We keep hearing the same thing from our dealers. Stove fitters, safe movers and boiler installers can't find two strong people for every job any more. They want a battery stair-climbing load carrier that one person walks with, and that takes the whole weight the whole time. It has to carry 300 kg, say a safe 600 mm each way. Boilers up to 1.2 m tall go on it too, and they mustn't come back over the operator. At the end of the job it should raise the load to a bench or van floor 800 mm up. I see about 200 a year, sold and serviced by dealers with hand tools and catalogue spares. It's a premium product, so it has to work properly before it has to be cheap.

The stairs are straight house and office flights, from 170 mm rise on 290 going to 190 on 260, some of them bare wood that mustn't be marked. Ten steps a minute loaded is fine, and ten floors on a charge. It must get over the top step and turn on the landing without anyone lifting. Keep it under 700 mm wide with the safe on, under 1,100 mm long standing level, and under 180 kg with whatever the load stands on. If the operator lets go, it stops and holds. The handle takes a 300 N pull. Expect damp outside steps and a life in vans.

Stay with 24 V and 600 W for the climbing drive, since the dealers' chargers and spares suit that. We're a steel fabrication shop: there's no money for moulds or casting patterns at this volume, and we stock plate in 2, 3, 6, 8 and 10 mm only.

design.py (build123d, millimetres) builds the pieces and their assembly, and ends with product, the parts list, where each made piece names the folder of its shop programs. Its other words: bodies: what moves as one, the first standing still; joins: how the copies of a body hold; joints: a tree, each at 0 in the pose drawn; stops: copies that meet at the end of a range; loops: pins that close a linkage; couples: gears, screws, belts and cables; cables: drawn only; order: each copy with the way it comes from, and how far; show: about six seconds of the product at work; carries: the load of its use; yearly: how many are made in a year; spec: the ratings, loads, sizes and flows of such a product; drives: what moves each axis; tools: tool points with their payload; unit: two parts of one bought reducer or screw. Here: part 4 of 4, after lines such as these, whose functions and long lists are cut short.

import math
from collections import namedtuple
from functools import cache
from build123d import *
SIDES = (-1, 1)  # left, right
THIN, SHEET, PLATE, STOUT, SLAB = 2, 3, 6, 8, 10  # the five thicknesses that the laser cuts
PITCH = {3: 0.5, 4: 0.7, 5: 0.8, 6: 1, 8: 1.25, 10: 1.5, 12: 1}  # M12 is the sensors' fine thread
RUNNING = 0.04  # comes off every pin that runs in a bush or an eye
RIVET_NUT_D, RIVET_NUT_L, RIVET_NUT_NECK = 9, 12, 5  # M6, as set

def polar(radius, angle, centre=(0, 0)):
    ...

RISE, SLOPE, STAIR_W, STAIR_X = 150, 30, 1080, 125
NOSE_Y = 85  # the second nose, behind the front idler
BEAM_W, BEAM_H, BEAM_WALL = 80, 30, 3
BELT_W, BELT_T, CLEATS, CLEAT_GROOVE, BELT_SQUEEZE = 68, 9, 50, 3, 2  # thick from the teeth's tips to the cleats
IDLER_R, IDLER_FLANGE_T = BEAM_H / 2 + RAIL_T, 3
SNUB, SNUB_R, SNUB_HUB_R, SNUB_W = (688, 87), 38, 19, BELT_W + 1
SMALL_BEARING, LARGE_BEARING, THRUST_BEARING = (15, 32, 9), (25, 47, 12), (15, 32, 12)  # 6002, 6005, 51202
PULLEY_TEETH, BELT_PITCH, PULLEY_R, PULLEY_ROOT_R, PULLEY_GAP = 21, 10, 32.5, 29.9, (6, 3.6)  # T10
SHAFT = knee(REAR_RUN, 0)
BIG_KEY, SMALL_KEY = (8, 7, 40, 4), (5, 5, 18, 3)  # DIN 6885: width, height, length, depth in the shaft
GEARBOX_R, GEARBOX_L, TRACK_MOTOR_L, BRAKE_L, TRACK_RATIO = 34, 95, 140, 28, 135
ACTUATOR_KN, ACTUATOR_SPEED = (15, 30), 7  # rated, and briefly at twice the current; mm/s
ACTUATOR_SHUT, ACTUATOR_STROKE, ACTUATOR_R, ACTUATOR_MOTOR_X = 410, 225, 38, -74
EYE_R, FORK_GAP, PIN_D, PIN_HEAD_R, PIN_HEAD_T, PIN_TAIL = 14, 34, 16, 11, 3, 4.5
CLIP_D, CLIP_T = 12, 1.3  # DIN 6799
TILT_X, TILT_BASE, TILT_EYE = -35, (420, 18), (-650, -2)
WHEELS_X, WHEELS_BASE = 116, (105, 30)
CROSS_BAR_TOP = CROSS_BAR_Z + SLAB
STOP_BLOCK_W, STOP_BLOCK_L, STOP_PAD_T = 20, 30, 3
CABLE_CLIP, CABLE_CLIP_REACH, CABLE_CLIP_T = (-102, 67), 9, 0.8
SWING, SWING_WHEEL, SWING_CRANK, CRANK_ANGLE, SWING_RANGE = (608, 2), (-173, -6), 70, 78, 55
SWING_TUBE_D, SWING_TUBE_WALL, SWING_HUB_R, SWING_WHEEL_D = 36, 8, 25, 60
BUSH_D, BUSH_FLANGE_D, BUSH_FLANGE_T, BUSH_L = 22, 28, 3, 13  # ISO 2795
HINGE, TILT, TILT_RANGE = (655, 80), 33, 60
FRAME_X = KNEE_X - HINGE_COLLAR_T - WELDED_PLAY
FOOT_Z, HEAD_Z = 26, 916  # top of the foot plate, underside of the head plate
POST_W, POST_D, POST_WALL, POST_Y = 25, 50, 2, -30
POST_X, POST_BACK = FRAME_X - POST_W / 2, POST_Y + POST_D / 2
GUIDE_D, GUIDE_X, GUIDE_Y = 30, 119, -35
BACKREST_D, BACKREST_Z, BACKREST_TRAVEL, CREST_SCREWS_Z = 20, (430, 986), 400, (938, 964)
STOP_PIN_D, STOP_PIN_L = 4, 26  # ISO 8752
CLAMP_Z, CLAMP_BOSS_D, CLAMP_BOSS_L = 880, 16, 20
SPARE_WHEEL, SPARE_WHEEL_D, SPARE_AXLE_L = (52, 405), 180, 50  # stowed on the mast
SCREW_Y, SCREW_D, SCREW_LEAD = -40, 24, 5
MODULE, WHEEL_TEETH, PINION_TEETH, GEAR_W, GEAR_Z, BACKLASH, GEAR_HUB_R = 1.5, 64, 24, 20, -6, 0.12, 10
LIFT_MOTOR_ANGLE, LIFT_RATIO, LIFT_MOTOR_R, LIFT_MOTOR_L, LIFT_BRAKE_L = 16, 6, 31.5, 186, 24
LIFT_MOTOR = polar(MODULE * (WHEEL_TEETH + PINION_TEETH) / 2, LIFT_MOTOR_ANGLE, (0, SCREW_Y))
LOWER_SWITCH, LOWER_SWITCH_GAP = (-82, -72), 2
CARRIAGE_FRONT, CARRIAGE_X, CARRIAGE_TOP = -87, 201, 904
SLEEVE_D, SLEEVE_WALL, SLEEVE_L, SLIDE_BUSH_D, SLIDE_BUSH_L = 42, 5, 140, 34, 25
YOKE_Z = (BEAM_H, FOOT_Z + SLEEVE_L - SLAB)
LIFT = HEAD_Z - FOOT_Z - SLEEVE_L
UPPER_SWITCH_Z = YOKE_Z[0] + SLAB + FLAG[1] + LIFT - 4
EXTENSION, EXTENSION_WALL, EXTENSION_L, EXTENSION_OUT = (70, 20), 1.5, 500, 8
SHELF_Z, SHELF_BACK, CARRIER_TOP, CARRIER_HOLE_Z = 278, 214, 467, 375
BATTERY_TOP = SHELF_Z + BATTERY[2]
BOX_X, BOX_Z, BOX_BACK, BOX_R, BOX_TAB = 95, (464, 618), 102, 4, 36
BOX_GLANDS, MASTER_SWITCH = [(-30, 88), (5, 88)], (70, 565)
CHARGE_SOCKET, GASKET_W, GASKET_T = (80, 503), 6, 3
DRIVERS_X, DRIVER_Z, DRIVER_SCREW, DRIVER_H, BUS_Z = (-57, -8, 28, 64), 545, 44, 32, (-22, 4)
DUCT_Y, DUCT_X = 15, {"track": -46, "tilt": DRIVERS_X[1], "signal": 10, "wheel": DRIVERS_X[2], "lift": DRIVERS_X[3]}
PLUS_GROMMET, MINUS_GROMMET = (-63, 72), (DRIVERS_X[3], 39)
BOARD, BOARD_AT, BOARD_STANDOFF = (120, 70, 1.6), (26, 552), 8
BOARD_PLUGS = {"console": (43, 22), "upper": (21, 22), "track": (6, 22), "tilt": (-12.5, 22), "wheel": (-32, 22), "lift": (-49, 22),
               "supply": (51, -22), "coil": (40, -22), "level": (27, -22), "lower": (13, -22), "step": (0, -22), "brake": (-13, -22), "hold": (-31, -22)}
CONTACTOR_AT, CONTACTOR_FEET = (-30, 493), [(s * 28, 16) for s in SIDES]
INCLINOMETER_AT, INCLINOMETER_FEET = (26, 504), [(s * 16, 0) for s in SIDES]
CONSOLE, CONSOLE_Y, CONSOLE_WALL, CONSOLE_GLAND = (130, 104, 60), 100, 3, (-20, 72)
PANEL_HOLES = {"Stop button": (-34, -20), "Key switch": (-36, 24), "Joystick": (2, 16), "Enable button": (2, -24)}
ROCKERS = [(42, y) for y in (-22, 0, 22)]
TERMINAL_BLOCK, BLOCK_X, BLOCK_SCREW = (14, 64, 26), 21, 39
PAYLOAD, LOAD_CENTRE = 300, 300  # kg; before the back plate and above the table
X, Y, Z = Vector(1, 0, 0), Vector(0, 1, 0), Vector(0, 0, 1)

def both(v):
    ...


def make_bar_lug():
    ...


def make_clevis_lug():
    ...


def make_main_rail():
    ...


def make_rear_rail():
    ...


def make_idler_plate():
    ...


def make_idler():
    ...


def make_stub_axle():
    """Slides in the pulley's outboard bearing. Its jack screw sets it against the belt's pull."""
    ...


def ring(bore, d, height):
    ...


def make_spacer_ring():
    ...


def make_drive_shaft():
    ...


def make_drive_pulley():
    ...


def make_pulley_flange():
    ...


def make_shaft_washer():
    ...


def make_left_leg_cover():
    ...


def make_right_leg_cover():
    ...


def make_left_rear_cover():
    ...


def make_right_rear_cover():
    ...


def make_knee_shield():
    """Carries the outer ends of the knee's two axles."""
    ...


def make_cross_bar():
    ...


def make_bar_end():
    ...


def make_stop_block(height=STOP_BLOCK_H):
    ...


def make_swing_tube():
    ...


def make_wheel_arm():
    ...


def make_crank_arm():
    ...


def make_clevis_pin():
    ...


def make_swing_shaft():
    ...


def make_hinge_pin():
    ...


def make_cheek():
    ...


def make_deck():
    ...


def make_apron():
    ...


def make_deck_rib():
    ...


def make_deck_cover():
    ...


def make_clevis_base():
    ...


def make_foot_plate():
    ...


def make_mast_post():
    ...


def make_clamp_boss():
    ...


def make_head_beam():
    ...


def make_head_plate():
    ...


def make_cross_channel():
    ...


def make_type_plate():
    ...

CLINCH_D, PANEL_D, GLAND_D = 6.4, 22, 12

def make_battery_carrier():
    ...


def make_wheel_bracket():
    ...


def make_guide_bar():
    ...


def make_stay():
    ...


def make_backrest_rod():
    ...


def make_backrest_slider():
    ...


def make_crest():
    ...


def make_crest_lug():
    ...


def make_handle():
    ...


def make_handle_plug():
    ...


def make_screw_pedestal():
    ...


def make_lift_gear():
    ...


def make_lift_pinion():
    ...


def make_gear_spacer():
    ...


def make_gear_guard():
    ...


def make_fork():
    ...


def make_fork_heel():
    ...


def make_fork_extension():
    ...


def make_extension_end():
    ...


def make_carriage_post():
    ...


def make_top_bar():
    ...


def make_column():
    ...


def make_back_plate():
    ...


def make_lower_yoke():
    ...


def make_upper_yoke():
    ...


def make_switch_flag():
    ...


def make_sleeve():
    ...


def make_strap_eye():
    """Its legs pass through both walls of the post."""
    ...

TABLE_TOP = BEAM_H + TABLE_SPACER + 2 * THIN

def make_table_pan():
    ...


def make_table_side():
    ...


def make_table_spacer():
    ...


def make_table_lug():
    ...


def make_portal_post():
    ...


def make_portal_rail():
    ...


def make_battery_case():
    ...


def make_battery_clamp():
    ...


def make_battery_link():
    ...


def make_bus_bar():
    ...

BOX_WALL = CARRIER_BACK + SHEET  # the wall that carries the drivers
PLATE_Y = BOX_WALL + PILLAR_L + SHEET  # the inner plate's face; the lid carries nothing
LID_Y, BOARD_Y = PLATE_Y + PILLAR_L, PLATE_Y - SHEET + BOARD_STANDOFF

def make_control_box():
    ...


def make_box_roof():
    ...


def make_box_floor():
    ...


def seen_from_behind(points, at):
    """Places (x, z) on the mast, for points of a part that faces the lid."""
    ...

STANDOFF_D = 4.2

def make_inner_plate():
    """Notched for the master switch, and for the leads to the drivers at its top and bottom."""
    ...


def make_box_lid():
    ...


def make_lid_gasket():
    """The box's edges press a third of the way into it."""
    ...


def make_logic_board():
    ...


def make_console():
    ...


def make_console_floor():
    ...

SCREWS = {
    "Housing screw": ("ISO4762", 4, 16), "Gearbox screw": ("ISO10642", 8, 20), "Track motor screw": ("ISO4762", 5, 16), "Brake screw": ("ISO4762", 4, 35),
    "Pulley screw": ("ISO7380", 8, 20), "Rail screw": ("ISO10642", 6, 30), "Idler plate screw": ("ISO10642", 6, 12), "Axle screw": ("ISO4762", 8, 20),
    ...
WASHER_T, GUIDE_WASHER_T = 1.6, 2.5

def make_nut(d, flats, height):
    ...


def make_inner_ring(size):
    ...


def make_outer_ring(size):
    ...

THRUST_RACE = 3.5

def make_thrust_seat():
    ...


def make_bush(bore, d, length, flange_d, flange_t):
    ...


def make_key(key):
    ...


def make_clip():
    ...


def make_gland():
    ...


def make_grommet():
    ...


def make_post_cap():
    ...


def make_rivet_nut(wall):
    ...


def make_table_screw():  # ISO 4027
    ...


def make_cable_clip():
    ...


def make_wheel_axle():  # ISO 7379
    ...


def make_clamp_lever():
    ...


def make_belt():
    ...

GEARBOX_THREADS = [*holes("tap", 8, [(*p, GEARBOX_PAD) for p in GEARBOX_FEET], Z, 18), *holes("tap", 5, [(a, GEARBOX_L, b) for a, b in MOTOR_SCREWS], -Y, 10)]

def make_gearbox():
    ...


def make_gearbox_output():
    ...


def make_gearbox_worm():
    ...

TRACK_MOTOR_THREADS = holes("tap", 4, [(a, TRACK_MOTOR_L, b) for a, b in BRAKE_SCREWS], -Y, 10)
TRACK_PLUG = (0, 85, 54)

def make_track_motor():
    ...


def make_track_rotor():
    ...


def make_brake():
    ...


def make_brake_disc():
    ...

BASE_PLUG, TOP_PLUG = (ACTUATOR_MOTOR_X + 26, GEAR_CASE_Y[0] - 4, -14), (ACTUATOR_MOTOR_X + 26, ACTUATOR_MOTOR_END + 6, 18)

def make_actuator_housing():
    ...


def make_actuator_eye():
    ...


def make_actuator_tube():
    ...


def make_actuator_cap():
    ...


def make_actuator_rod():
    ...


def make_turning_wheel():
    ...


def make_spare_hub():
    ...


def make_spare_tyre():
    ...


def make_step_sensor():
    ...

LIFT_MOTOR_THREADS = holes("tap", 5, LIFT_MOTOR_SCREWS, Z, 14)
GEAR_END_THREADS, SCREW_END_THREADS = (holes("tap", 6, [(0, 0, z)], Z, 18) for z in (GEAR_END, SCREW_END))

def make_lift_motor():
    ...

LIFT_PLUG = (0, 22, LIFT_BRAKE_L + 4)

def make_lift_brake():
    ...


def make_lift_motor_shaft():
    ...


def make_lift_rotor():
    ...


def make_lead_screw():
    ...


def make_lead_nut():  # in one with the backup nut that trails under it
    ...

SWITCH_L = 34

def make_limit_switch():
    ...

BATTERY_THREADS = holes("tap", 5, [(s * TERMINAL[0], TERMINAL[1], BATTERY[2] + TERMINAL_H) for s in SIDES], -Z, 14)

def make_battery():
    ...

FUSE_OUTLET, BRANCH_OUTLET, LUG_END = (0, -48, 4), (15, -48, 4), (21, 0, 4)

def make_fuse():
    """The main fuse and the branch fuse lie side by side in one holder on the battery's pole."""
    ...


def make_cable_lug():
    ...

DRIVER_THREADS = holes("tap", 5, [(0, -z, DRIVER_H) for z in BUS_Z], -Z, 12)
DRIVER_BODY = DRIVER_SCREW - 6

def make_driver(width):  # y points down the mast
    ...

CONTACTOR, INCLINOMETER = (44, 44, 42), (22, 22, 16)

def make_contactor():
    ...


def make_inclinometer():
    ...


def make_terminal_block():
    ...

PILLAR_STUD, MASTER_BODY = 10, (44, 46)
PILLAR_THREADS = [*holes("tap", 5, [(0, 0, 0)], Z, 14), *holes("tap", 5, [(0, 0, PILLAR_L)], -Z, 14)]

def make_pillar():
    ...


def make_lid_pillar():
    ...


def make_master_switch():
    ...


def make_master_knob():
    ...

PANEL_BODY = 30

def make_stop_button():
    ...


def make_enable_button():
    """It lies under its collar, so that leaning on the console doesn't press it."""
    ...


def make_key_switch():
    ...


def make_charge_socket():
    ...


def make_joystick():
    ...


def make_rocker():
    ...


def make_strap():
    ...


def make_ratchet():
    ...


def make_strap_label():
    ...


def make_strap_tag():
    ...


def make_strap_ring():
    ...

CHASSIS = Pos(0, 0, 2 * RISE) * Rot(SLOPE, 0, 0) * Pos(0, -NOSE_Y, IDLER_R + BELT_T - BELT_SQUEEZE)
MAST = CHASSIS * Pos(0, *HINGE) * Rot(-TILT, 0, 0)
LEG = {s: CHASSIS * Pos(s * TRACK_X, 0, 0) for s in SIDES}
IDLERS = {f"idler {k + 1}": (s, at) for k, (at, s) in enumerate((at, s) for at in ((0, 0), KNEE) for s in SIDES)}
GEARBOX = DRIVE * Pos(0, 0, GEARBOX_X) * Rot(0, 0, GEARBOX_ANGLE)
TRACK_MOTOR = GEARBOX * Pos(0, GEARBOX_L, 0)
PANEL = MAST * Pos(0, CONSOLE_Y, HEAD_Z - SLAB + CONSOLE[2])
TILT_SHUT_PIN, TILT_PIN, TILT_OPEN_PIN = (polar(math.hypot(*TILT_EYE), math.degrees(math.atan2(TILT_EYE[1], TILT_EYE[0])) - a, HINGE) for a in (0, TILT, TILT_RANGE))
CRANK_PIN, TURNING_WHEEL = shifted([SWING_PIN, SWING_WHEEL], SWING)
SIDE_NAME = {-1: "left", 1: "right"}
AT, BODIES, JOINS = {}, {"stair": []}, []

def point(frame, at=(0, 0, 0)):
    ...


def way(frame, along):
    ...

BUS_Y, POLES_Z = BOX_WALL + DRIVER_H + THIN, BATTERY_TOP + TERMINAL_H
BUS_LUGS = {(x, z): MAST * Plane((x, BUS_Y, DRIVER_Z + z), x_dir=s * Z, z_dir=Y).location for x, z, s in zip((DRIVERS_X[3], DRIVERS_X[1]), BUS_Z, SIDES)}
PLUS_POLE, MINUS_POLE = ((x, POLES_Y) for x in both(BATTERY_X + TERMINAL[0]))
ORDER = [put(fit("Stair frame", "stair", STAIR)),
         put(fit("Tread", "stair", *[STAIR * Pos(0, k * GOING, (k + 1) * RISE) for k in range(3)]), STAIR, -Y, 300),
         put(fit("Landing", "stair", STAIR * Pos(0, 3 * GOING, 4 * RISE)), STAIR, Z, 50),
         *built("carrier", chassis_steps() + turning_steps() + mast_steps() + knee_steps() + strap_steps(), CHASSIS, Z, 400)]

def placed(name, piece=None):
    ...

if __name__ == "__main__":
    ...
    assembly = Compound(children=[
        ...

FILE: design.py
        *placed("Small outer ring", make_outer_ring(SMALL_BEARING)),  # Small outer ring
        *placed("Spacer ring", make_spacer_ring()),  # Spacer ring
        *placed("Snub screw"),  # Snub screw
        *placed("Main rail", make_main_rail()),  # Main rail
        *placed("Rail screw"),  # Rail screw
        *placed("Idler plate", make_idler_plate()),  # Idler plate
        *placed("Idler plate screw"),  # Idler plate screw
        *placed("Idler", make_idler()),  # Idler
        *placed("Axle screw"),  # Axle screw
        *placed("Nut", make_nut(6, 10, 5.2)),  # Nut
        *placed("Jack screw"),  # Jack screw
        *placed("Rear rail", make_rear_rail()),  # Rear rail
        *placed("Gearbox", make_gearbox()),  # Gearbox
        *placed("Gearbox output", make_gearbox_output()),  # Gearbox output
        *placed("Gearbox worm", make_gearbox_worm()),  # Gearbox worm
        *placed("Track motor", make_track_motor()),  # Track motor
        *placed("Track rotor", make_track_rotor()),  # Track rotor
        *placed("Track motor screw"),  # Track motor screw
        *placed("Brake", make_brake()),  # Brake
        *placed("Brake disc", make_brake_disc()),  # Brake disc
        *placed("Brake screw"),  # Brake screw
        *placed("Gearbox screw"),  # Gearbox screw
        *placed("Drive shaft", make_drive_shaft()),  # Drive shaft
        *placed("Shaft key", make_key(BIG_KEY)),  # Shaft key
        *placed("Large inner ring", make_inner_ring(LARGE_BEARING)),  # Large inner ring
        *placed("Large outer ring", make_outer_ring(LARGE_BEARING)),  # Large outer ring
        *placed("Drive pulley", make_drive_pulley()),  # Drive pulley
        *placed("Pulley flange", make_pulley_flange()),  # Pulley flange
        *placed("Flange screw"),  # Flange screw
        *placed("Stub axle", make_stub_axle()),  # Stub axle
        *placed("Shaft washer", make_shaft_washer()),  # Shaft washer
        *placed("Pulley screw"),  # Pulley screw
        *placed("Belt", make_belt()),  # Belt
        *placed("Swing tube", make_swing_tube()),  # Swing tube
        *placed("Wheel arm", make_wheel_arm()),  # Wheel arm
        *placed("Crank arm", make_crank_arm()),  # Crank arm
        *placed("Bush", make_bush(PIN_D, BUSH_D, BUSH_L, BUSH_FLANGE_D, BUSH_FLANGE_T)),  # Bush
        *placed("Turning wheel", make_turning_wheel()),  # Turning wheel
        *placed("Clevis pin", make_clevis_pin()),  # Clevis pin
        *placed("Clip", make_clip()),  # Clip
        *placed("Swing shaft", make_swing_shaft()),  # Swing shaft
        *placed("Cross bar", make_cross_bar()),  # Cross bar
        *placed("Bar end", make_bar_end()),  # Bar end
        *placed("Bar lug", make_bar_lug()),  # Bar lug
        *placed("Stop block", make_stop_block()),  # Stop block
        *placed("Stop pad", make_stop_block(STOP_PAD_T)),  # Stop pad
        *placed("Cross bar screw"),  # Cross bar screw
        *placed("Step sensor", make_step_sensor()),  # Step sensor
        *placed("Sensor screw"),  # Sensor screw
        *placed("Cable clip", make_cable_clip()),  # Cable clip
        *placed("Clip screw"),  # Clip screw
        *placed("Left leg cover", make_left_leg_cover()),  # Left leg cover
        *placed("Cover screw"),  # Cover screw
        *placed("Left rear cover", make_left_rear_cover()),  # Left rear cover
        *placed("Knee shield", make_knee_shield()),  # Knee shield
        *placed("Shield screw"),  # Shield screw
        *placed("Right leg cover", make_right_leg_cover()),  # Right leg cover
        *placed("Right rear cover", make_right_rear_cover()),  # Right rear cover
        *placed("Actuator housing", make_actuator_housing()),  # Actuator housing
        *placed("Actuator eye", make_actuator_eye()),  # Actuator eye
        *placed("Actuator tube", make_actuator_tube()),  # Actuator tube
        *placed("Actuator cap", make_actuator_cap()),  # Actuator cap
        *placed("Actuator rod", make_actuator_rod()),  # Actuator rod
        *placed("Deck", make_deck()),  # Deck
        *placed("Foot plate", make_foot_plate()),  # Foot plate
        *placed("Cheek", make_cheek()),  # Cheek
        *placed("Apron", make_apron()),  # Apron
        *placed("Deck rib", make_deck_rib()),  # Deck rib
        *placed("Mast post", make_mast_post()),  # Mast post
        *placed("Wheel bracket", make_wheel_bracket()),  # Wheel bracket
        *placed("Head beam", make_head_beam()),  # Head beam
        *placed("Cross channel", make_cross_channel()),  # Cross channel
        *placed("Battery carrier", make_battery_carrier()),  # Battery carrier
        *placed("Clamp boss", make_clamp_boss()),  # Clamp boss
        *placed("Clevis base", make_clevis_base()),  # Clevis base
        *placed("Clevis lug", make_clevis_lug()),  # Clevis lug
        *placed("Clevis screw"),  # Clevis screw
        *placed("Clinch nut", make_bush(5, CLINCH_D, 0.9, 8.7, 2)),  # Clinch nut
        *placed("Deck cover", make_deck_cover()),  # Deck cover
        *placed("Screw pedestal", make_screw_pedestal()),  # Screw pedestal
        *placed("Pedestal screw"),  # Pedestal screw
        *placed("Thrust seat", make_thrust_seat()),  # Thrust seat
        *placed("Thrust race", ring(THRUST_BEARING[0], THRUST_BEARING[1] - 0.4, THRUST_RACE)),  # Thrust race
        *placed("Lift motor", make_lift_motor()),  # Lift motor
        *placed("Lift brake", make_lift_brake()),  # Lift brake
        *placed("Lift motor shaft", make_lift_motor_shaft()),  # Lift motor shaft
        *placed("Lift rotor", make_lift_rotor()),  # Lift rotor
        *placed("Lift motor screw"),  # Lift motor screw
        *placed("Guide bar", make_guide_bar()),  # Guide bar
        *placed("Guide washer", ring(10.5, 30, GUIDE_WASHER_T)),  # Guide washer
        *placed("Guide foot screw"),  # Guide foot screw
        *placed("Limit switch", make_limit_switch()),  # Limit switch
        *placed("Switch nut", make_nut(12, 18, 6)),  # Switch nut
        *placed("Back plate", make_back_plate()),  # Back plate
        *placed("Lower yoke", make_lower_yoke()),  # Lower yoke
        *placed("Upper yoke", make_upper_yoke()),  # Upper yoke
        *placed("Switch flag", make_switch_flag()),  # Switch flag
        *placed("Sleeve", make_sleeve()),  # Sleeve
        *placed("Column", make_column()),  # Column
        *placed("Top bar", make_top_bar()),  # Top bar
        *placed("Carriage post", make_carriage_post()),  # Carriage post
        *placed("Fork", make_fork()),  # Fork
        *placed("Fork heel", make_fork_heel()),  # Fork heel
        *placed("Strap eye", make_strap_eye()),  # Strap eye
        *placed("Slide bush", ring(GUIDE_D + RUNNING, SLIDE_BUSH_D, SLIDE_BUSH_L)),  # Slide bush
        *placed("Fork extension", make_fork_extension()),  # Fork extension
        *placed("Extension end", make_extension_end()),  # Extension end
        *placed("Extension nut", make_rivet_nut(EXTENSION_WALL)),  # Extension nut
        *placed("Post cap", make_post_cap()),  # Post cap
        *placed("Extension screw"),  # Extension screw
        *placed("Lead screw", make_lead_screw()),  # Lead screw
        *placed("Lead nut", make_lead_nut()),  # Lead nut
        *placed("Nut screw"),  # Nut screw
        *placed("Table pan", make_table_pan()),  # Table pan
        *placed("Table side", make_table_side()),  # Table side
        *placed("Table spacer", make_table_spacer()),  # Table spacer
        *placed("Table lug", make_table_lug()),  # Table lug
        *placed("Portal post", make_portal_post()),  # Portal post
        *placed("Portal rail", make_portal_rail()),  # Portal rail
        *placed("Table screw", make_table_screw()),  # Table screw
        *placed("Gear spacer", make_gear_spacer()),  # Gear spacer
        *placed("Gear key", make_key(SMALL_KEY)),  # Gear key
        *placed("Lift gear", make_lift_gear()),  # Lift gear
        *placed("Washer", ring(6.4, 18, WASHER_T)),  # Washer
        *placed("Gear screw"),  # Gear screw
        *placed("Lift pinion", make_lift_pinion()),  # Lift pinion
        *placed("Gear guard", make_gear_guard()),  # Gear guard
        *placed("Guard screw"),  # Guard screw
        *placed("Backrest rod", make_backrest_rod()),  # Backrest rod
        *placed("Backrest slider", make_backrest_slider()),  # Backrest slider
        *placed("Slider screw"),  # Slider screw
        *placed("Stop pin", ring(STOP_PIN_D - 1.6, STOP_PIN_D, STOP_PIN_L)),  # Stop pin
        *placed("Head plate", make_head_plate()),  # Head plate
        *placed("Head plate screw"),  # Head plate screw
        *placed("Guide head screw"),  # Guide head screw
        *placed("Crest", make_crest()),  # Crest
        *placed("Crest lug", make_crest_lug()),  # Crest lug
        *placed("Lug screw"),  # Lug screw
        *placed("Crest screw"),  # Crest screw
        *placed("Clamp lever", make_clamp_lever()),  # Clamp lever
        *placed("Control box", make_control_box()),  # Control box
        *placed("Box floor", make_box_floor()),  # Box floor
        *placed("Box roof", make_box_roof()),  # Box roof
        *placed("Inner plate", make_inner_plate()),  # Inner plate
        *placed("Track driver", make_driver(56)),  # Track driver
        *placed("Motor bridge", make_driver(33)),  # Motor bridge
        *placed("Driver screw"),  # Driver screw
        *placed("Bus bar", make_bus_bar()),  # Bus bar
        *placed("Cable lug", make_cable_lug()),  # Cable lug
        *placed("Terminal screw"),  # Terminal screw
        *placed("Pillar", make_pillar()),  # Pillar
        *placed("Lid pillar", make_lid_pillar()),  # Lid pillar
        *placed("Pillar screw"),  # Pillar screw
        *placed("Gland", make_gland()),  # Gland
        *placed("Gland nut", make_nut(GLAND_D, 17, 5)),  # Gland nut
        *placed("Master switch", make_master_switch()),  # Master switch
        *placed("Panel nut", make_nut(PANEL_D, 26, 5)),  # Panel nut
        *placed("Master knob", make_master_knob()),  # Master knob
        *placed("Charge socket", make_charge_socket()),  # Charge socket
        *placed("Box lid", make_box_lid()),  # Box lid
        *placed("Lid gasket", make_lid_gasket()),  # Lid gasket
        *placed("Standoff", ring(3, STANDOFF_D, BOARD_STANDOFF)),  # Standoff
        *placed("Logic board", make_logic_board()),  # Logic board
        *placed("Board screw"),  # Board screw
        *placed("Contactor", make_contactor()),  # Contactor
        *placed("Inclinometer", make_inclinometer()),  # Inclinometer
        *placed("Stay", make_stay()),  # Stay
        *placed("Stay head screw"),  # Stay head screw
        *placed("Stay foot screw"),  # Stay foot screw
        *placed("Type plate", make_type_plate()),  # Type plate
        *placed("Type plate screw"),  # Type plate screw
        *placed("Grommet", make_grommet()),  # Grommet
        *placed("Battery", make_battery()),  # Battery
        *placed("Battery clamp", make_battery_clamp()),  # Battery clamp
        *placed("Battery rod"),  # Battery rod
        *placed("Battery link", make_battery_link()),  # Battery link
        *placed("Fuse", make_fuse()),  # Fuse
        *placed("Box screw"),  # Box screw
        *placed("Battery case", make_battery_case()),  # Battery case
        *placed("Case screw"),  # Case screw
        *placed("Console", make_console()),  # Console
        *placed("Stop button", make_stop_button()),  # Stop button
        *placed("Key switch", make_key_switch()),  # Key switch
        *placed("Joystick", make_joystick()),  # Joystick
        *placed("Enable button", make_enable_button()),  # Enable button
        *placed("Console floor", make_console_floor()),  # Console floor
        *placed("Terminal block", make_terminal_block()),  # Terminal block
        *placed("Rocker", make_rocker()),  # Rocker
        *placed("Console screw"),  # Console screw
        *placed("Handle", make_handle()),  # Handle
        *placed("Handle plug", make_handle_plug()),  # Handle plug
        *placed("Console floor screw"),  # Console floor screw
        *placed("Handle screw"),  # Handle screw
        *placed("Wheel hub", make_spare_hub()),  # Wheel hub
        *placed("Wheel tyre", make_spare_tyre()),  # Wheel tyre
        *placed("Wheel axle", make_wheel_axle()),  # Wheel axle
        *placed("Axle nut", make_nut(10, 16, 5)),  # Axle nut
        *placed("Hinge pin", make_hinge_pin()),  # Hinge pin
        *placed("Hinge screw"),  # Hinge screw
        *placed("Strap", make_strap()),  # Strap
        *placed("Strap label", make_strap_label()),  # Strap label
        *placed("Strap tag", make_strap_tag()),  # Strap tag
        *placed("Strap ring", make_strap_ring()),  # Strap ring
        *placed("Ratchet", make_ratchet()),  # Ratchet
    ])


# ---------------------------------------------------------------- product

RED, BLACK, ZINC, GALVANISED = "#c8141a paint", "#1c1c1e paint", "zinc steel", "galvanised steel"
S235, S355, C45, FREE_CUTTING = "mild steel S235", "structural steel S355", "steel C45", "free-cutting steel 11SMnPb30"
ALUMINIUM, ALUMINIUM_SHEET = "aluminium 6061-T6", "aluminium 5052-H32"
MADE = [
    (S355, BLACK, ["Cross member", "Tilt lug", "Knee plate", "Main beam", "Rear beam", "Nut strip", "Long nut strip"]),
    (S355, "#6e1218 paint", ["Swing tube", "Wheel arm", "Crank arm"]),
    (S355, ZINC, ["Cross bar", "Bar end", "Bar lug", "Stop block", "Clevis base", "Clevis lug", "Idler plate", "Spacer ring", "Shaft washer", "Battery clamp", "Fork extension", "Extension end",
                  "Pulley flange"]),
    (S355, RED, ["Deck", "Foot plate", "Cheek", "Apron", "Deck rib", "Mast post", "Wheel bracket", "Head beam", "Clamp boss", "Head plate", "Console floor",
                 "Back plate", "Lower yoke", "Upper yoke", "Sleeve", "Top bar", "Carriage post", "Fork", "Fork heel", "Strap eye", "Switch flag"]),
    (S235, RED, ["Cross channel", "Battery carrier", "Column"]),
    (ALUMINIUM_SHEET, RED, ["Left leg cover", "Right leg cover", "Left rear cover", "Right rear cover", "Crest", "Crest lug"]),
    (ALUMINIUM_SHEET, BLACK, ["Battery case"]),
    (ALUMINIUM, "black anodised aluminium", ["Handle plug"]),
    (S235, "chrome", ["Handle"]),
    (S235, GALVANISED, ["Table pan", "Table side", "Table spacer", "Table lug", "Portal post", "Portal rail"]),
    (C45, ZINC, ["Hinge pin", "Clevis pin", "Swing shaft", "Roller axle", "Knee axle", "Stub axle"]),
    ("case-hardening steel 16MnCr5", "blackened steel", ["Lift gear", "Lift pinion"]),
    ("hardened shaft steel", "chrome", ["Guide bar"]),
    ("alloy steel 42CrMo4", "blackened steel", ["Drive shaft"]),
    (FREE_CUTTING, ZINC, ["Gear spacer", "Screw pedestal"]),
    (ALUMINIUM, "aluminium", ["Idler", "Snub roller", "Bearing housing", "Drive pulley", "Stay", "Backrest rod"]),
    (ALUMINIUM_SHEET, "aluminium", ["Deck cover", "Control box", "Box floor", "Box roof", "Inner plate", "Box lid", "Type plate"]),
    ("stainless steel 304", "chrome", ["Knee shield"]),
    ("copper", "copper", ["Bus bar", "Battery link"]),
    ("HDPE", "#22bd8a plastic", ["Main rail", "Rear rail"]),  # UHMW polyethylene
    ("acetal (POM)", "white plastic", ["Backrest slider"]),
    ("PA12", "black plastic", ["Gear guard"]),
    ("PA12", "#c8141a plastic", ["Console"]),
    ("FR4", "green plastic", ["Logic board"]),
]


def bought(name, finish, grams, material="steel", threads=(), **more):
    return {"bought": name, "finish": finish, "grams": grams, "material": material, **({"threads": list(threads)} if threads else {}), **more}


def thread(male, d, pitch, start, end):
    return {"male": male, "d": d, "pitch": pitch, "from": [0, 0, start], "to": [0, 0, end]}


def tapped(drillings):
    return [{"male": False, "d": h.d, "pitch": PITCH[h.d], "from": list(h.at), "to": list(h.at + h.along * h.depth)} for h in drillings]


ACTUATOR = "linear actuator 24 V 15 kN (30 kN peak) 7 mm/s, stroke 225, with built-in load brake, position potentiometer, adjustable end switches and keyed plug"
WORM_GEARBOX = "worm and spur gearbox 135:1, 130 N m, hollow shaft 30"
TRACK_MOTOR_NAME, BRAKE_NAME = "DC motor 24 V 600 W 2700 rpm with speed pulse and keyed plug", "spring-applied brake 24 V 12 W 4 N m"
GEARMOTOR = "DC motor 24 V 400 W for short duty, 3000 rpm, with planetary gearbox 6:1 and spring-applied brake 8 W 1 N m"
LEAD_SCREW_NAME = "lead screw Tr24x5 with machined ends, bronze flange nut and backup nut"
STRAP, TRANSPORT_WHEEL, THRUST = "lashing strap 25 mm x 4 m, 400 daN", "wheel 180 x 38 with ball bearings, bore 12", "thrust ball bearing 51202"
DARK, DEMONSTRATION = "#18181a plastic", "demonstration stair, the dealer's display stand"
PANEL_THREAD = [thread(True, PANEL_D, 1.5, 0, -PANEL_BODY)]
BOUGHT = {
    **{name: {"bought": f"{standard} {'M' * (standard != 'TAPPING')}{d}x{length}", "finish": "blackened steel" if name == "Pillar screw" else ZINC}
       for name, (standard, d, length) in SCREWS.items()},
    **{f"{size} {part} ring": {"bought": f"BEARING {number}"} for size, number in (("Small", 6002), ("Large", 6005)) for part in ("inner", "outer")},
    "Nut": {"bought": "ISO4032 M6", "finish": ZINC}, "Clip": {"bought": f"DIN6799 {CLIP_D}"}, "Clinch nut": {"bought": "CLINCH M5"}, "Standoff": {"bought": f"STANDOFF M3x{BOARD_STANDOFF}"},
    "Gland": {"bought": "GLAND M12"}, "Switch nut": {"bought": "ISO4035 M12x1"}, "Axle nut": {"bought": "ISO4035 M10"},
    **{name: bought(f"countersunk rivet nut M6 for a wall of {wall}", ZINC, 3, threads=[thread(False, 6, 1, -RIVET_NUT_NECK, -RIVET_NUT_L)], set=True)
       for name, wall in (("Rivet nut", BEAM_WALL), ("Extension nut", EXTENSION_WALL))},
    "Stop pin": bought("spring pin ISO 8752 4x26", "blackened steel", 2),
    "Gland nut": bought("gland lock nut M12x1.5", DARK, 1, "PA6", [thread(False, GLAND_D, 1.5, 0, 5)]),
    "Panel nut": bought("panel nut M22x1.5", DARK, 2, "PA6", [thread(False, PANEL_D, 1.5, 0, 5)]),
    "Washer": bought("washer ISO 7093 M6", ZINC, 3), "Guide washer": bought("washer ISO 7093 M10", ZINC, 12),
    "Table screw": bought("set screw with cone point ISO 4027 M8x10", ZINC, 3, threads=[thread(True, 8, 1.25, 0, -7)]),
    "Stop pad": bought("self-adhesive rubber pad 20 x 30 x 3", "black rubber", 2, "rubber"), "Cable clip": bought("cable P-clip 4 mm", DARK, 1, "PA6"),
    "Lid gasket": bought("self-adhesive EPDM foam seal 6 x 3, 660 long", "black rubber", 2, "foam"),
    "Shaft key": bought("parallel key DIN 6885 A 8x7x40", "steel", 17), "Gear key": bought("parallel key DIN 6885 A 5x5x18", "steel", 3),
    # Bushes and pins are sold oversize for their holes, and are drawn as fitted
    "Hinge bush": bought("flanged plain bush 25x28x11.5, PTFE-lined bronze", "bronze", 16, "bronze"), "Bush": bought("flanged plain bush 16x22x16, sintered bronze", "bronze", 24, "bronze"),
    "Slide bush": bought("plain bush 30x34x25, PTFE-lined bronze", "bronze", 40, "bronze"),
    "Thrust seat": bought(THRUST, "steel", 30), "Thrust race": bought(THRUST, "steel", 16),
    "Wheel axle": bought("shoulder screw ISO 7379 12x50 M10", ZINC, 65, threads=[thread(True, 10, 1.5, 0, -16)]),
    "Clamp lever": bought("clamping lever M8 with long stud and brass tip", DARK, 110, threads=[thread(True, 8, 1.25, 0, 34)]),
    "Pillar": bought("hexagon spacer M5x50", ZINC, 18, threads=tapped(PILLAR_THREADS)),
    "Lid pillar": bought("hexagon spacer M5x50 with stud", ZINC, 21, threads=[*tapped(PILLAR_THREADS[1:]), thread(True, 5, 0.8, 0, -PILLAR_STUD)]),
    "Grommet": bought("cable grommet 15 x 11", "black rubber", 1, "rubber EPDM"),
    "Post cap": bought("ribbed tube plug 40x25", DARK, 6, "LDPE"),
    "Belt": bought("endless timing belt T10 x 68, 2050 long, aramid cord, cleated non-marking back 4.5", "#55585c rubber", 1300, "rubber"),
    "Gearbox": bought(WORM_GEARBOX, BLACK, 2200, "aluminium", tapped(GEARBOX_THREADS)), "Gearbox output": bought(WORM_GEARBOX, "steel", 850), "Gearbox worm": bought(WORM_GEARBOX, "steel", 200),
    "Track motor": bought(TRACK_MOTOR_NAME, BLACK, 2300, threads=tapped(TRACK_MOTOR_THREADS)), "Track rotor": bought(TRACK_MOTOR_NAME, "copper", 1500),
    "Brake": bought(BRAKE_NAME, ZINC, 650), "Brake disc": bought(BRAKE_NAME, "dark grey plastic", 60),
    "Actuator housing": bought(ACTUATOR, BLACK, 3300, "aluminium"), "Actuator eye": bought(ACTUATOR, "stainless steel", 200, "stainless steel 304"),
    "Actuator tube": bought(ACTUATOR, "aluminium", 800, "aluminium"),
    "Actuator cap": bought(ACTUATOR, DARK, 50, "PA6"), "Actuator rod": bought(ACTUATOR, "stainless steel", 1100, "stainless steel 304"),
    "Lift motor": bought(GEARMOTOR, BLACK, 1800, threads=tapped(LIFT_MOTOR_THREADS)), "Lift rotor": bought(GEARMOTOR, "copper", 900), "Lift brake": bought(GEARMOTOR, ZINC, 350),
    "Lift motor shaft": bought(GEARMOTOR, "steel", 450, threads=tapped(GEAR_END_THREADS)),
    "Lead screw": bought(LEAD_SCREW_NAME, "steel", 2500, threads=tapped(SCREW_END_THREADS)), "Lead nut": bought(LEAD_SCREW_NAME, "bronze", 300, "bronze"),
    "Turning wheel": bought("polyurethane wheel 60 x 33 with ball bearings, bore 16, 250 kg", "#2a2a2c plastic", 220, "PA6"),
    "Wheel hub": bought(TRANSPORT_WHEEL, DARK, 500, "PA6"), "Wheel tyre": bought(TRANSPORT_WHEEL, "#77777a rubber", 500, "rubber"),
    "Battery": bought("sealed lead-acid battery 12 V 20 Ah", "dark grey plastic", 5700, "ABS", tapped(BATTERY_THREADS)),
    "Fuse": bought("battery pole fuse holder with main fuse 58 V 60 A and branch fuse 7.5 A", "blue plastic", 40, "PA6"), "Cable lug": bought("crimp ring lug 10 mm2 M5", "copper", 5, "copper"),
    "Track driver": bought("four-quadrant DC motor driver 24 V 70 A", DARK, 260, "aluminium", tapped(DRIVER_THREADS)),
    "Motor bridge": bought("H-bridge motor driver 24 V 40 A with current output and slow fuse 25 A", DARK, 120, "aluminium", tapped(DRIVER_THREADS)),
    "Contactor": bought("contactor 24 V coil 4 W, contacts 100 A", DARK, 190, "PA6"), "Inclinometer": bought("inclinometer with gyro 5 V", "blue plastic", 20, "ABS"),
    "Master switch": bought("battery master switch 48 V 100 A with a second pole 10 A", DARK, 160, "PA6", [thread(True, PANEL_D, 1.5, -SHEET, 8), thread(True, 8, 1.25, 14, 24)]),
    "Master knob": bought("mushroom knob 40 M8", "red plastic", 15, "PA6", [thread(False, 8, 1.25, 14, 24)]),
    "Stop button": bought("latching stop button 22 mm 24 V 3 A", "red plastic", 40, "PA6", PANEL_THREAD), "Key switch": bought("key switch 22 mm 24 V 3 A", "chrome", 50, "zinc", PANEL_THREAD),
    "Enable button": bought("guarded push button 22 mm 24 V 3 A, hold to run", "green plastic", 25, "PA6", PANEL_THREAD),
    "Joystick": bought("Hall joystick 22 mm 5 V, two opposed channels, self-centring", DARK, 40, "PA6", PANEL_THREAD), "Rocker": bought("rocker switch (on)-off-(on) 24 V 6 A", DARK, 5, "PA6"),
    "Charge socket": bought("charge socket 22 mm 24 V 5 A, keyed, with fuse", DARK, 25, "PA6", PANEL_THREAD),
    "Terminal block": bought("terminal block 14 poles 24 V 6 A", "grey plastic", 30, "PA6"),
    "Limit switch": bought("inductive limit switch M12x1 24 V, flush, range 6 mm, NPN open collector", "chrome", 20, "brass", [thread(True, 12, 1, 0, 4 - SWITCH_L)]),
    "Step sensor": bought("ultrasonic step sensor 24 V, NPN open collector", "#d8241e plastic", 60, "ABS"),
    "Strap": bought(STRAP, "#e07418 fabric", 140, "fabric"), "Ratchet": bought("strap ratchet 25 mm", ZINC, 220), "Strap label": bought(STRAP, "#2a6cc8 fabric", 3, "fabric"),
    "Strap tag": bought(STRAP, "#2a6cc8 fabric", 1, "fabric"), "Strap ring": bought("oval strap ring 25 mm", ZINC, 15),
    "Stair frame": bought(DEMONSTRATION, "#333336 paint", 42000, prop=True), "Tread": bought(DEMONSTRATION, "beech", 7200, "beech", prop=True),
    "Landing": bought(DEMONSTRATION, "beech", 19500, "beech", prop=True),
}


def joint(name, kind, parent, moves, frame, at, axis, **more):
    return {"name": name, "type": kind, "on": parent, "moves": moves, "at": point(frame, at), "axis": way(frame, axis), **more}


def actuator_joints(name, x, base, end):
    along, out = Vector(0, end[0] - base[0], end[1] - base[1]).normalized(), math.dist(base, end) - ACTUATOR_SHUT
    return [joint(f"{name} actuator", "hinge", "chassis", f"{name} actuator", CHASSIS, (x, *base), -X),
            joint(f"{name} rod", "slide", f"{name} actuator", f"{name} rod", CHASSIS, (x, *base), along, range=[-out, ACTUATOR_STROKE - out])]


def rating(base, pivot, *pins):
    """What an actuator gives at a hinge, at the least, with its pin at these places."""
    levers = [(Vector(pivot) - Vector(base)).cross((Vector(pin) - Vector(base)).normalized()).length for pin in pins]
    rated, peak = (round(kn * min(levers), -1) for kn in ACTUATOR_KN)
    return {"rated": rated, "peak": peak, "speed": round(math.degrees(ACTUATOR_SPEED / max(levers)), 1)}


JOINTS = [
    joint("climb", "slide", "stair", "chassis", CHASSIS, (0, 0, 0), Y, range=[-300, 400], lifts_off=True, holds_by=["Belt-1", "Tread-3"]),
    joint("tracks", "hinge", "chassis", "drive shaft", CHASSIS, (0, *SHAFT), -X),
    joint("track rotor", "hinge", "chassis", "track rotor", GEARBOX, (0, GEARBOX_L, 0), Y),
    *[joint(name, "hinge", "chassis", name, LEG[s], (0, *at), -X) for name, (s, at) in IDLERS.items()],
    *[joint(f"{SIDE_NAME[s]} snub", "hinge", "chassis", f"{SIDE_NAME[s]} snub", LEG[s], (0, *SNUB), -X) for s in SIDES],
    joint("tilt", "hinge", "chassis", "tilt frame", MAST, (0, 0, 0), -X, range=[-TILT, TILT_RANGE - TILT]),
    # The actuators' end switches are set to their hinges' ranges: 419 to 631 between the eyes for the tilt, 456 to 519 for the wheels
    *actuator_joints("tilt", TILT_X, TILT_BASE, TILT_PIN),
    joint("turning wheels", "hinge", "chassis", "swing frame", CHASSIS, (0, *SWING), X, range=[0, SWING_RANGE]),
    *actuator_joints("wheel", WHEELS_X, WHEELS_BASE, CRANK_PIN),
    *[joint(f"{SIDE_NAME[s]} turning wheel", "hinge", "swing frame", f"{SIDE_NAME[s]} turning wheel", CHASSIS, (s * WHEELS_X, *TURNING_WHEEL), -X) for s in SIDES],
    joint("lift", "slide", "tilt frame", "carriage", MAST, (0, SCREW_Y, YOKE_Z[1]), Z, range=[0, LIFT]),
    joint("lead screw", "hinge", "tilt frame", "lead screw", MAST, (0, SCREW_Y, FOOT_Z), Z),
    joint("lift pinion", "hinge", "tilt frame", "lift pinion", MAST, (*LIFT_MOTOR, FOOT_Z), Z),
    joint("lift rotor", "hinge", "tilt frame", "lift rotor", MAST, (*LIFT_MOTOR, FOOT_Z + LIFT_MOTOR_L / 2), Z),
    joint("clamp", "screw", "tilt frame", "clamp lever", MAST, (FRAME_X, POST_Y, CLAMP_Z), X, range=[0, 6600], pitch=PITCH[8], comes_out=True),
    joint("backrest", "slide", "tilt frame", "backrest", MAST, (0, POST_Y, HEAD_Z), Z, range=[0, BACKREST_TRAVEL], after={"clamp": 180}, holds_by=["Clamp lever-1", "Backrest rod-2"]),
    *[joint(f"{SIDE_NAME[s]} transport wheel", "hinge", "tilt frame", f"{SIDE_NAME[s]} transport wheel", MAST, (s * CARRIAGE_X, *SPARE_WHEEL), -X) for s in SIDES],
]


def laid(body, frame, d, *corners):
    """A cable's stations along straights that are joined by bends of a little over three diameters."""
    corners = [Vector(c) for c in corners]
    ways = [(b - a).normalized() for a, b in zip(corners, corners[1:])]
    stations = [(corners[0], ways[0])]
    for corner, a, b in zip(corners[1:], ways, ways[1:]):
        reach = 3.2 * d * math.tan(math.radians(a.get_angle(b)) / 2)
        stations += [(corner - a * reach, a), (corner + b * reach, b)]
    return [[body, point(frame, at), way(frame, along)] for at, along in [*stations, (corners[-1], ways[-1])]]


def cable(d, *runs, finish="black rubber"):
    """runs: (body, frame, corners...); between two runs the cable hangs free."""
    return {"d": d, "finish": finish, "through": [station for body, frame, *corners in runs for station in laid(body, frame, d, *corners)]}


def on_mast(*corners):
    return "tilt frame", MAST, *corners


def from_board(plug, y=88, aside=0):
    x, z = seen_from_behind([BOARD_PLUGS[plug]], BOARD_AT)[0]
    return (x + aside, BOARD_Y + BOARD[2], z), (x + aside, y, z)

def down_the_duct(x, dy=0):
    """Through a grommet of the shelf, and in front of the drive shaft at full tilt, to the start of the loop behind the hinge."""
    return (x, DUCT_Y + dy, SHELF_Z + 60), (x, DUCT_Y + dy, SHELF_Z - 14), (x, 3 + dy, 228), (x, 3 + dy, 190), (x, 16 + dy, 168)


def signal_duct(plug, dx, dy):
    x, level = DUCT_X["signal"] + dx, BOX_Z[0] + 18
    return *from_board(plug, 88 + 2 * dy), (x, 88 + 2 * dy, level), (x, DUCT_Y + dy, level), *down_the_duct(x, dy)


def motor_duct(name):
    x = DRIVERS_X[DRIVES.index(name)]
    return (x, DUCT_Y, DRIVER_Z - DRIVER_BODY), (x, DUCT_Y, BATTERY_TOP), *down_the_duct(DUCT_X[name])


def under_the_hinge(x):
    """A bight that hangs 40 longer than the closed hinge needs."""
    return (x, HINGE[0] + 120, 90), (x, HINGE[0] + 105, 50), (x, HINGE[0] + 60, 18), (x, HINGE[0] - 5, 36), (x, SWING[0] - 8, 36)


def actuator_run(name, plug, along):
    copy = AT["Actuator housing"][name == "tilt"]
    return f"{name} actuator", copy, Vector(plug) + along * 4, plug


def driver_lead(name, x):
    """Over the inner plate, from the board to a driver's signal plug."""
    seat, bend = from_board(name, 80)
    y, z = PLATE_Y - 8, DRIVER_Z + 28
    return seat, bend, (bend[0] - 4, 80, 601), (bend[0] - 4, y, 601), (x + 6, y, z), (x + 6, BOX_WALL + DRIVER_H, z)


DRIVES, POWER, CORD, SENSOR, LEAD, WIRE = ("track", "tilt", "wheel", "lift"), 6, 8, 4, 3, 2
SWITCH_END, SWITCH_FOOT, CONSOLE_FLOOR = -BOX_X + SHEET + MASTER_BODY[1], MASTER_SWITCH[1] - MASTER_BODY[0] / 2, HEAD_Z - SLAB
CONTACTOR_TOP, CONTACTOR_SIDE = CONTACTOR_AT[1] + CONTACTOR[1] / 2, CONTACTOR_AT[0] + CONTACTOR[0] / 2
FUSE_END, BRANCH_END = (Vector(*PLUS_POLE, POLES_Z) + Vector(outlet) for outlet in (FUSE_OUTLET, BRANCH_OUTLET))
BRANCH_X, MINUS_Z = PLUS_GROMMET[0] + 4.2, DRIVER_Z + BUS_Z[0]
SOCKET_END = Vector(BOX_X - PANEL_BODY, *CHARGE_SOCKET)
MINUS_END, PLUS_END = (Vector(x, BUS_Y + LUG_END[2], DRIVER_Z + z + s * LUG_END[0]) for (x, z), s in zip(BUS_LUGS, SIDES))
LIFT_END = Vector(*LIFT_MOTOR, FOOT_Z + LIFT_MOTOR_L) + Vector(LIFT_PLUG)
CLIPPED = (CABLE_CLIP[1] - CABLE_CLIP_REACH, CROSS_BAR_TOP + CABLE_CLIP_T + SENSOR / 2)

# Rails
#   24 V, 60 A: two batteries in series, main fuse on the pole, master switch, contactor, bus bars; 10 mm2
#   24 V, 7.5 A: branch fuse on the pole, the master switch's second pole, logic board (2 A there); feeds brakes, coil and sensors; 0.75 mm2
#   29 V, 5 A: from a charger outside, through the fused socket, to the branch fuse and the minus bus bar; 0.75 mm2
#   5 V, 0.5 A: converter on the logic board; feeds controller, joystick, inclinometer, potentiometers and speed pulse
# Loads and inputs
#   track motor, 30 A and 55 A at the peak: track driver, 70 A; 2 x 6 mm2, and three cores for its speed pulse
#   tilt and wheel actuators, 18 A and 36 A at the peak, cut by their own end switches: one motor bridge each, 40 A, with its own
#     slow fuse of 25 A; 2 x 2.5 mm2, and three cores for the potentiometer that gives the hinge's or the swing frame's angle
#   lift motor, 20 A and 30 A at the peak: motor bridge, 40 A, fused alike; 2 x 4 mm2
#   track brake, 0.5 A, and lift brake, 0.35 A: one transistor each on the logic board; 2 x 0.5 mm2
#   contactor coil, 0.2 A: transistor on the logic board
#   key switch, stop button and enable button lie in series before the coil and both brakes: letting go cuts all drives
#   the voltage behind them: divider on the logic board; flat batteries bar a new climb, and leave the way down open
#   joystick, two opposed channels that are pulled down, so a broken core reads as a fault; rockers: terminal block, console cable of nine cores
#   limit switches, step sensor, inclinometer: one lead each to the logic board
#   the drivers' speed, direction and current, and the feedback from their motors' cables: one lead each to the logic board
# Each cable to the chassis ends in a keyed plug at its motor, brake or sensor, so the mast lifts off wired.
CABLES = [
    cable(POWER, on_mast(FUSE_END, (*PLUS_GROMMET, FUSE_END.Z), (*PLUS_GROMMET, SWITCH_FOOT)), finish="red rubber"),
    cable(POWER, on_mast((SWITCH_END - 3, 76, SWITCH_FOOT), (SWITCH_END - 3, 76, CONTACTOR_TOP)), finish="red rubber"),
    cable(POWER, on_mast((CONTACTOR_SIDE, 80, 492), (50, 80, 488), (50, PLUS_END.Y, 471), (46, PLUS_END.Y, 592), (PLUS_END.X, PLUS_END.Y, 592), PLUS_END), finish="red rubber"),
    cable(POWER, on_mast((MINUS_POLE[0], MINUS_POLE[1] - LUG_END[0], FUSE_END.Z), (*MINUS_GROMMET, FUSE_END.Z), MINUS_END)),
    cable(WIRE, on_mast(BRANCH_END, (BRANCH_X, 100, BRANCH_END.Z), (BRANCH_X, PLUS_GROMMET[1], BRANCH_END.Z), (BRANCH_X, PLUS_GROMMET[1], SWITCH_FOOT)), finish="red rubber"),
    cable(WIRE, on_mast(*from_board("supply", 84, 1.2), (-34, 84, 552), (SWITCH_END, 84, 552)), finish="red rubber"),
    cable(WIRE, on_mast(*from_board("supply", 76, -1.2), (-42, 76, 542), (-42, 43, 542), (-42, 43, MINUS_Z), (-42, BUS_Y, MINUS_Z))),
    cable(WIRE, on_mast(SOCKET_END - Z * 3, (55, 80, 500), (55, 99, 500), (BRANCH_X, 99, 500), (BRANCH_X, 78, 525), (BRANCH_X, 78, SWITCH_FOOT)), finish="red rubber"),
    cable(WIRE, on_mast(SOCKET_END + Y * -5, (57, 75, CHARGE_SOCKET[1]), (57, 75, 482), (57, 45, 482), (53, 45, MINUS_Z), (53, BUS_Y, MINUS_Z))),
    cable(WIRE, on_mast(*from_board("coil", 80), (from_board("coil")[0][0], 80, CONTACTOR_TOP))),
    cable(WIRE, on_mast(*from_board("level", 80), (INCLINOMETER_AT[0], 78, INCLINOMETER_AT[1]), (INCLINOMETER_AT[0], PLATE_Y + INCLINOMETER[2], INCLINOMETER_AT[1]))),
    *[cable(LEAD, on_mast(*driver_lead(name, x))) for name, x in zip(DRIVES, DRIVERS_X)],
    cable(POWER, on_mast(*from_board("console"), (*BOX_GLANDS[0], 600), (*BOX_GLANDS[0], 690), (*CONSOLE_GLAND, 800), (*CONSOLE_GLAND, CONSOLE_FLOOR + 23),
                         (BLOCK_X - TERMINAL_BLOCK[0] / 2, CONSOLE_GLAND[1], CONSOLE_FLOOR + 23))),
    *[cable(WIRE, ("tilt frame", PANEL, (x, y + lead, -depth), (x, y + lead, -44), (BLOCK_X + s * TERMINAL_BLOCK[0] / 2, y + lead, -44)))
      for points, depth, s in ((PANEL_HOLES.values(), PANEL_BODY, -1), (ROCKERS, 17, 1)) for x, y in points for lead in both(1.2)],
    cable(5, on_mast(*from_board("upper"), (*BOX_GLANDS[1], 665), (-16, 50, 665), (0, 50, UPPER_SWITCH_Z), (0, POST_BACK + SWITCH_L, UPPER_SWITCH_Z)), finish="red rubber"),
    cable(SENSOR, on_mast(*signal_duct("lower", 0, -2.6), (DUCT_X["signal"], 24, 60), (DUCT_X["signal"], 24, -24),
                          (*LOWER_SWITCH, -24), (*LOWER_SWITCH, YOKE_Z[0] - LOWER_SWITCH_GAP - SWITCH_L))),
    cable(SENSOR, on_mast(*signal_duct("brake", -2.3, 1.5)),
          ("chassis", TRACK_MOTOR, (0, 10, 102), (-30, 30, 100), (-30, TRACK_MOTOR_L + 14, 100), (0, TRACK_MOTOR_L + 14, 60), (0, TRACK_MOTOR_L + 14, 38))),
    cable(SENSOR, on_mast(*signal_duct("step", 2.3, 1.5)),
          ("chassis", CHASSIS, *under_the_hinge(DUCT_X["signal"]), (-60, 545, 38), (-165, 480, 38), (-165, 400, 12), (-165, 200, CLIPPED[1]), (-165, 102, CLIPPED[1]),
           (-138, 84, CLIPPED[1]), (-136, *CLIPPED), (-84, *CLIPPED), (-62, 30, CLIPPED[1]), (-52, 34, 0), (-30, 36, 0))),
    cable(10, on_mast(*motor_duct("track")[:-2], (DUCT_X["track"] + 14, 10, 200)), ("chassis", TRACK_MOTOR, (0, -50, 110), (0, -50, TRACK_PLUG[2]), TRACK_PLUG)),
    cable(CORD, on_mast(*motor_duct("tilt")), ("chassis", CHASSIS, *under_the_hinge(DUCT_X["tilt"]), (-40, 555, -8), (-70, 520, -10), (-78, 475, -10)), actuator_run("tilt", BASE_PLUG, -Y)),
    cable(CORD, on_mast(*motor_duct("wheel")), ("chassis", CHASSIS, *under_the_hinge(DUCT_X["wheel"]), (50, 540, 42), (68, 440, 66), (68, 420, 68)), actuator_run("wheel", TOP_PLUG, Y)),
    cable(CORD, on_mast(*[Vector(p) + X * 1.4 for p in motor_duct("lift")[:3]], (DUCT_X["lift"] + 1.4, DUCT_Y, SHELF_Z - 12), LIFT_END + Vector(2, 0, 7), LIFT_END + X * 2)),
    cable(WIRE, on_mast(*from_board("hold", 92), (DUCT_X["lift"] - 4, 92, 474), (DUCT_X["lift"] - 7, 45, 476), (DUCT_X["lift"] - 4, DUCT_Y, 476), (DUCT_X["lift"] - 4, DUCT_Y, SHELF_Z - 12),
                        LIFT_END + Vector(-4, 0, 7), LIFT_END - X * 4)),
]

RATED_POINT = (0, CARRIAGE_FRONT - SHEET - LOAD_CENTRE, TABLE_TOP + LOAD_CENTRE)
TOP_NOSE_Y, UNLADEN_TILT = NOSE_Y + 2 * RISE / math.sin(math.radians(SLOPE)), 8


def travel(mm):
    return {"climb": mm, "tracks": 360 * mm / (PULLEY_TEETH * BELT_PITCH)}


def on_the_landing(mm):
    slope, arm_angle = math.radians(SLOPE), math.atan2(-SWING_WHEEL[1], -SWING_WHEEL[0])
    height = (SWING[0] - TOP_NOSE_Y + mm) * math.sin(slope) + (SWING[1] + IDLER_R + BELT_T - BELT_SQUEEZE) * math.cos(slope) - SWING_WHEEL_D / 2 - 3
    return {**travel(mm), "turning wheels": round(math.degrees(math.asin(height / math.hypot(*SWING_WHEEL)) - slope - arm_angle), 1)}


product = {
    "name": "Tracked stair-climbing load carrier with lifting forks",
    "yearly": 200,
    "pieces": {**{name: {"folder": name.lower().replace(" ", "_"), "material": material, "finish": finish} for material, finish, names in MADE for name in names}, **BOUGHT},
    "bodies": BODIES,
    "joins": JOINS,
    "joints": JOINTS,
    "stops": [{"joint": "lift", "at": 0, "between": ["Sleeve-1", "Foot plate-1"]}, {"joint": "lift", "at": LIFT, "between": ["Sleeve-1", "Head plate-1"]},
              {"joint": "tilt", "at": -TILT, "between": ["Cheek-1", "Stop pad-1"]},
              {"joint": "backrest", "at": 0, "between": ["Crest-1", "Head plate-1"]}, {"joint": "backrest", "at": BACKREST_TRAVEL, "between": ["Backrest slider-1", "Stop pin-1"]}],
    "loops": [{"between": ["tilt rod", "tilt frame"], "at": point(CHASSIS, (TILT_X, *TILT_PIN)), "axis": [1, 0, 0]},
              {"between": ["wheel rod", "swing frame"], "at": point(CHASSIS, (WHEELS_X, *CRANK_PIN)), "axis": [1, 0, 0]}],
    "couples": [
        {"follows": "track rotor", "drive": "tracks", "ratio": TRACK_RATIO, "between": ["Gearbox worm-1", "Gearbox output-1"], "unit": True},
        *[{"follows": name, "drive": "tracks", "between": [f"Idler-{k + 1}", f"Drive pulley-{k % 2 + 1}"], "belt": f"Belt-{k % 2 + 1}"} for k, name in enumerate(IDLERS)],
        *[{"follows": f"{SIDE_NAME[s]} snub", "drive": "tracks", "between": [f"Snub roller-{k}", f"Drive pulley-{k}"], "belt": f"Belt-{k}", "crossed": True} for k, s in enumerate(SIDES, 1)],
        {"follows": "lead screw", "drive": "lift", "ratio": -360 / SCREW_LEAD, "between": ["Lead screw-1", "Lead nut-1"], "unit": True},
        {"follows": "lift pinion", "drive": "lead screw", "ratio": -WHEEL_TEETH / PINION_TEETH, "between": ["Lift pinion-1", "Lift gear-1"]},
        {"follows": "lift rotor", "drive": "lift pinion", "ratio": LIFT_RATIO, "between": ["Lift rotor-1", "Lift motor shaft-1"], "unit": True}],
    # Track motor and lift motor have spring-applied brakes; each actuator has a load brake on its screw.
    "drives": [
        {"joint": "tracks", "by": ["Track motor-1", "Track rotor-1"], "rated": 127.5, "peak": 195, "speed": 120, "brake": True},
        {"joint": "tilt", "by": ["Actuator housing-2", "Actuator rod-2"], **rating(TILT_BASE, HINGE, TILT_SHUT_PIN, TILT_OPEN_PIN), "brake": True},
        {"joint": "lift", "by": ["Lift motor-1", "Lift rotor-1"], "rated": 6000, "peak": 9000, "speed": 15, "brake": True},
        {"joint": "turning wheels", "by": ["Actuator housing-1", "Actuator rod-1"], "brake": True,
         **rating(WHEELS_BASE, SWING, CRANK_PIN, polar(SWING_CRANK, CRANK_ANGLE + SWING_RANGE, SWING))}],
    "tools": [{"on": "Table pan-2", "at": point(MAST, RATED_POINT), "payload_kg": PAYLOAD}],
    "cables": CABLES,
    "carries": [{"on": ["Table pan-2"], "newtons": round(9.81 * PAYLOAD)}],
    "order": ORDER,
    "show": [{"move": {"tilt": UNLADEN_TILT - TILT}, "seconds": 0.6}, {"move": travel(280), "seconds": 1}, {"move": on_the_landing(300), "seconds": 0.2},
             {"move": on_the_landing(350), "seconds": 0.3}, {"move": on_the_landing(395), "seconds": 0.4}, {"move": {"turning wheels": 0}, "seconds": 0.4},
             {"move": travel(0), "seconds": 1}, {"move": {"tilt": TILT_RANGE - TILT}, "seconds": 0.8}, {"move": {"tilt": SLOPE - TILT}, "seconds": 0.5},
             {"move": {"lift": LIFT}, "seconds": 1}, {"move": {"lift": 0, "tilt": 0}, "seconds": 0.9}],
    "spec": {"grams": 135000 + 20000,
             "volts": 24, "watts": 600, "loads": [{"on": "Table pan-2", "newtons": round(9.81 * PAYLOAD)}, {"on": "Handle-1", "newtons": 300}]},
}
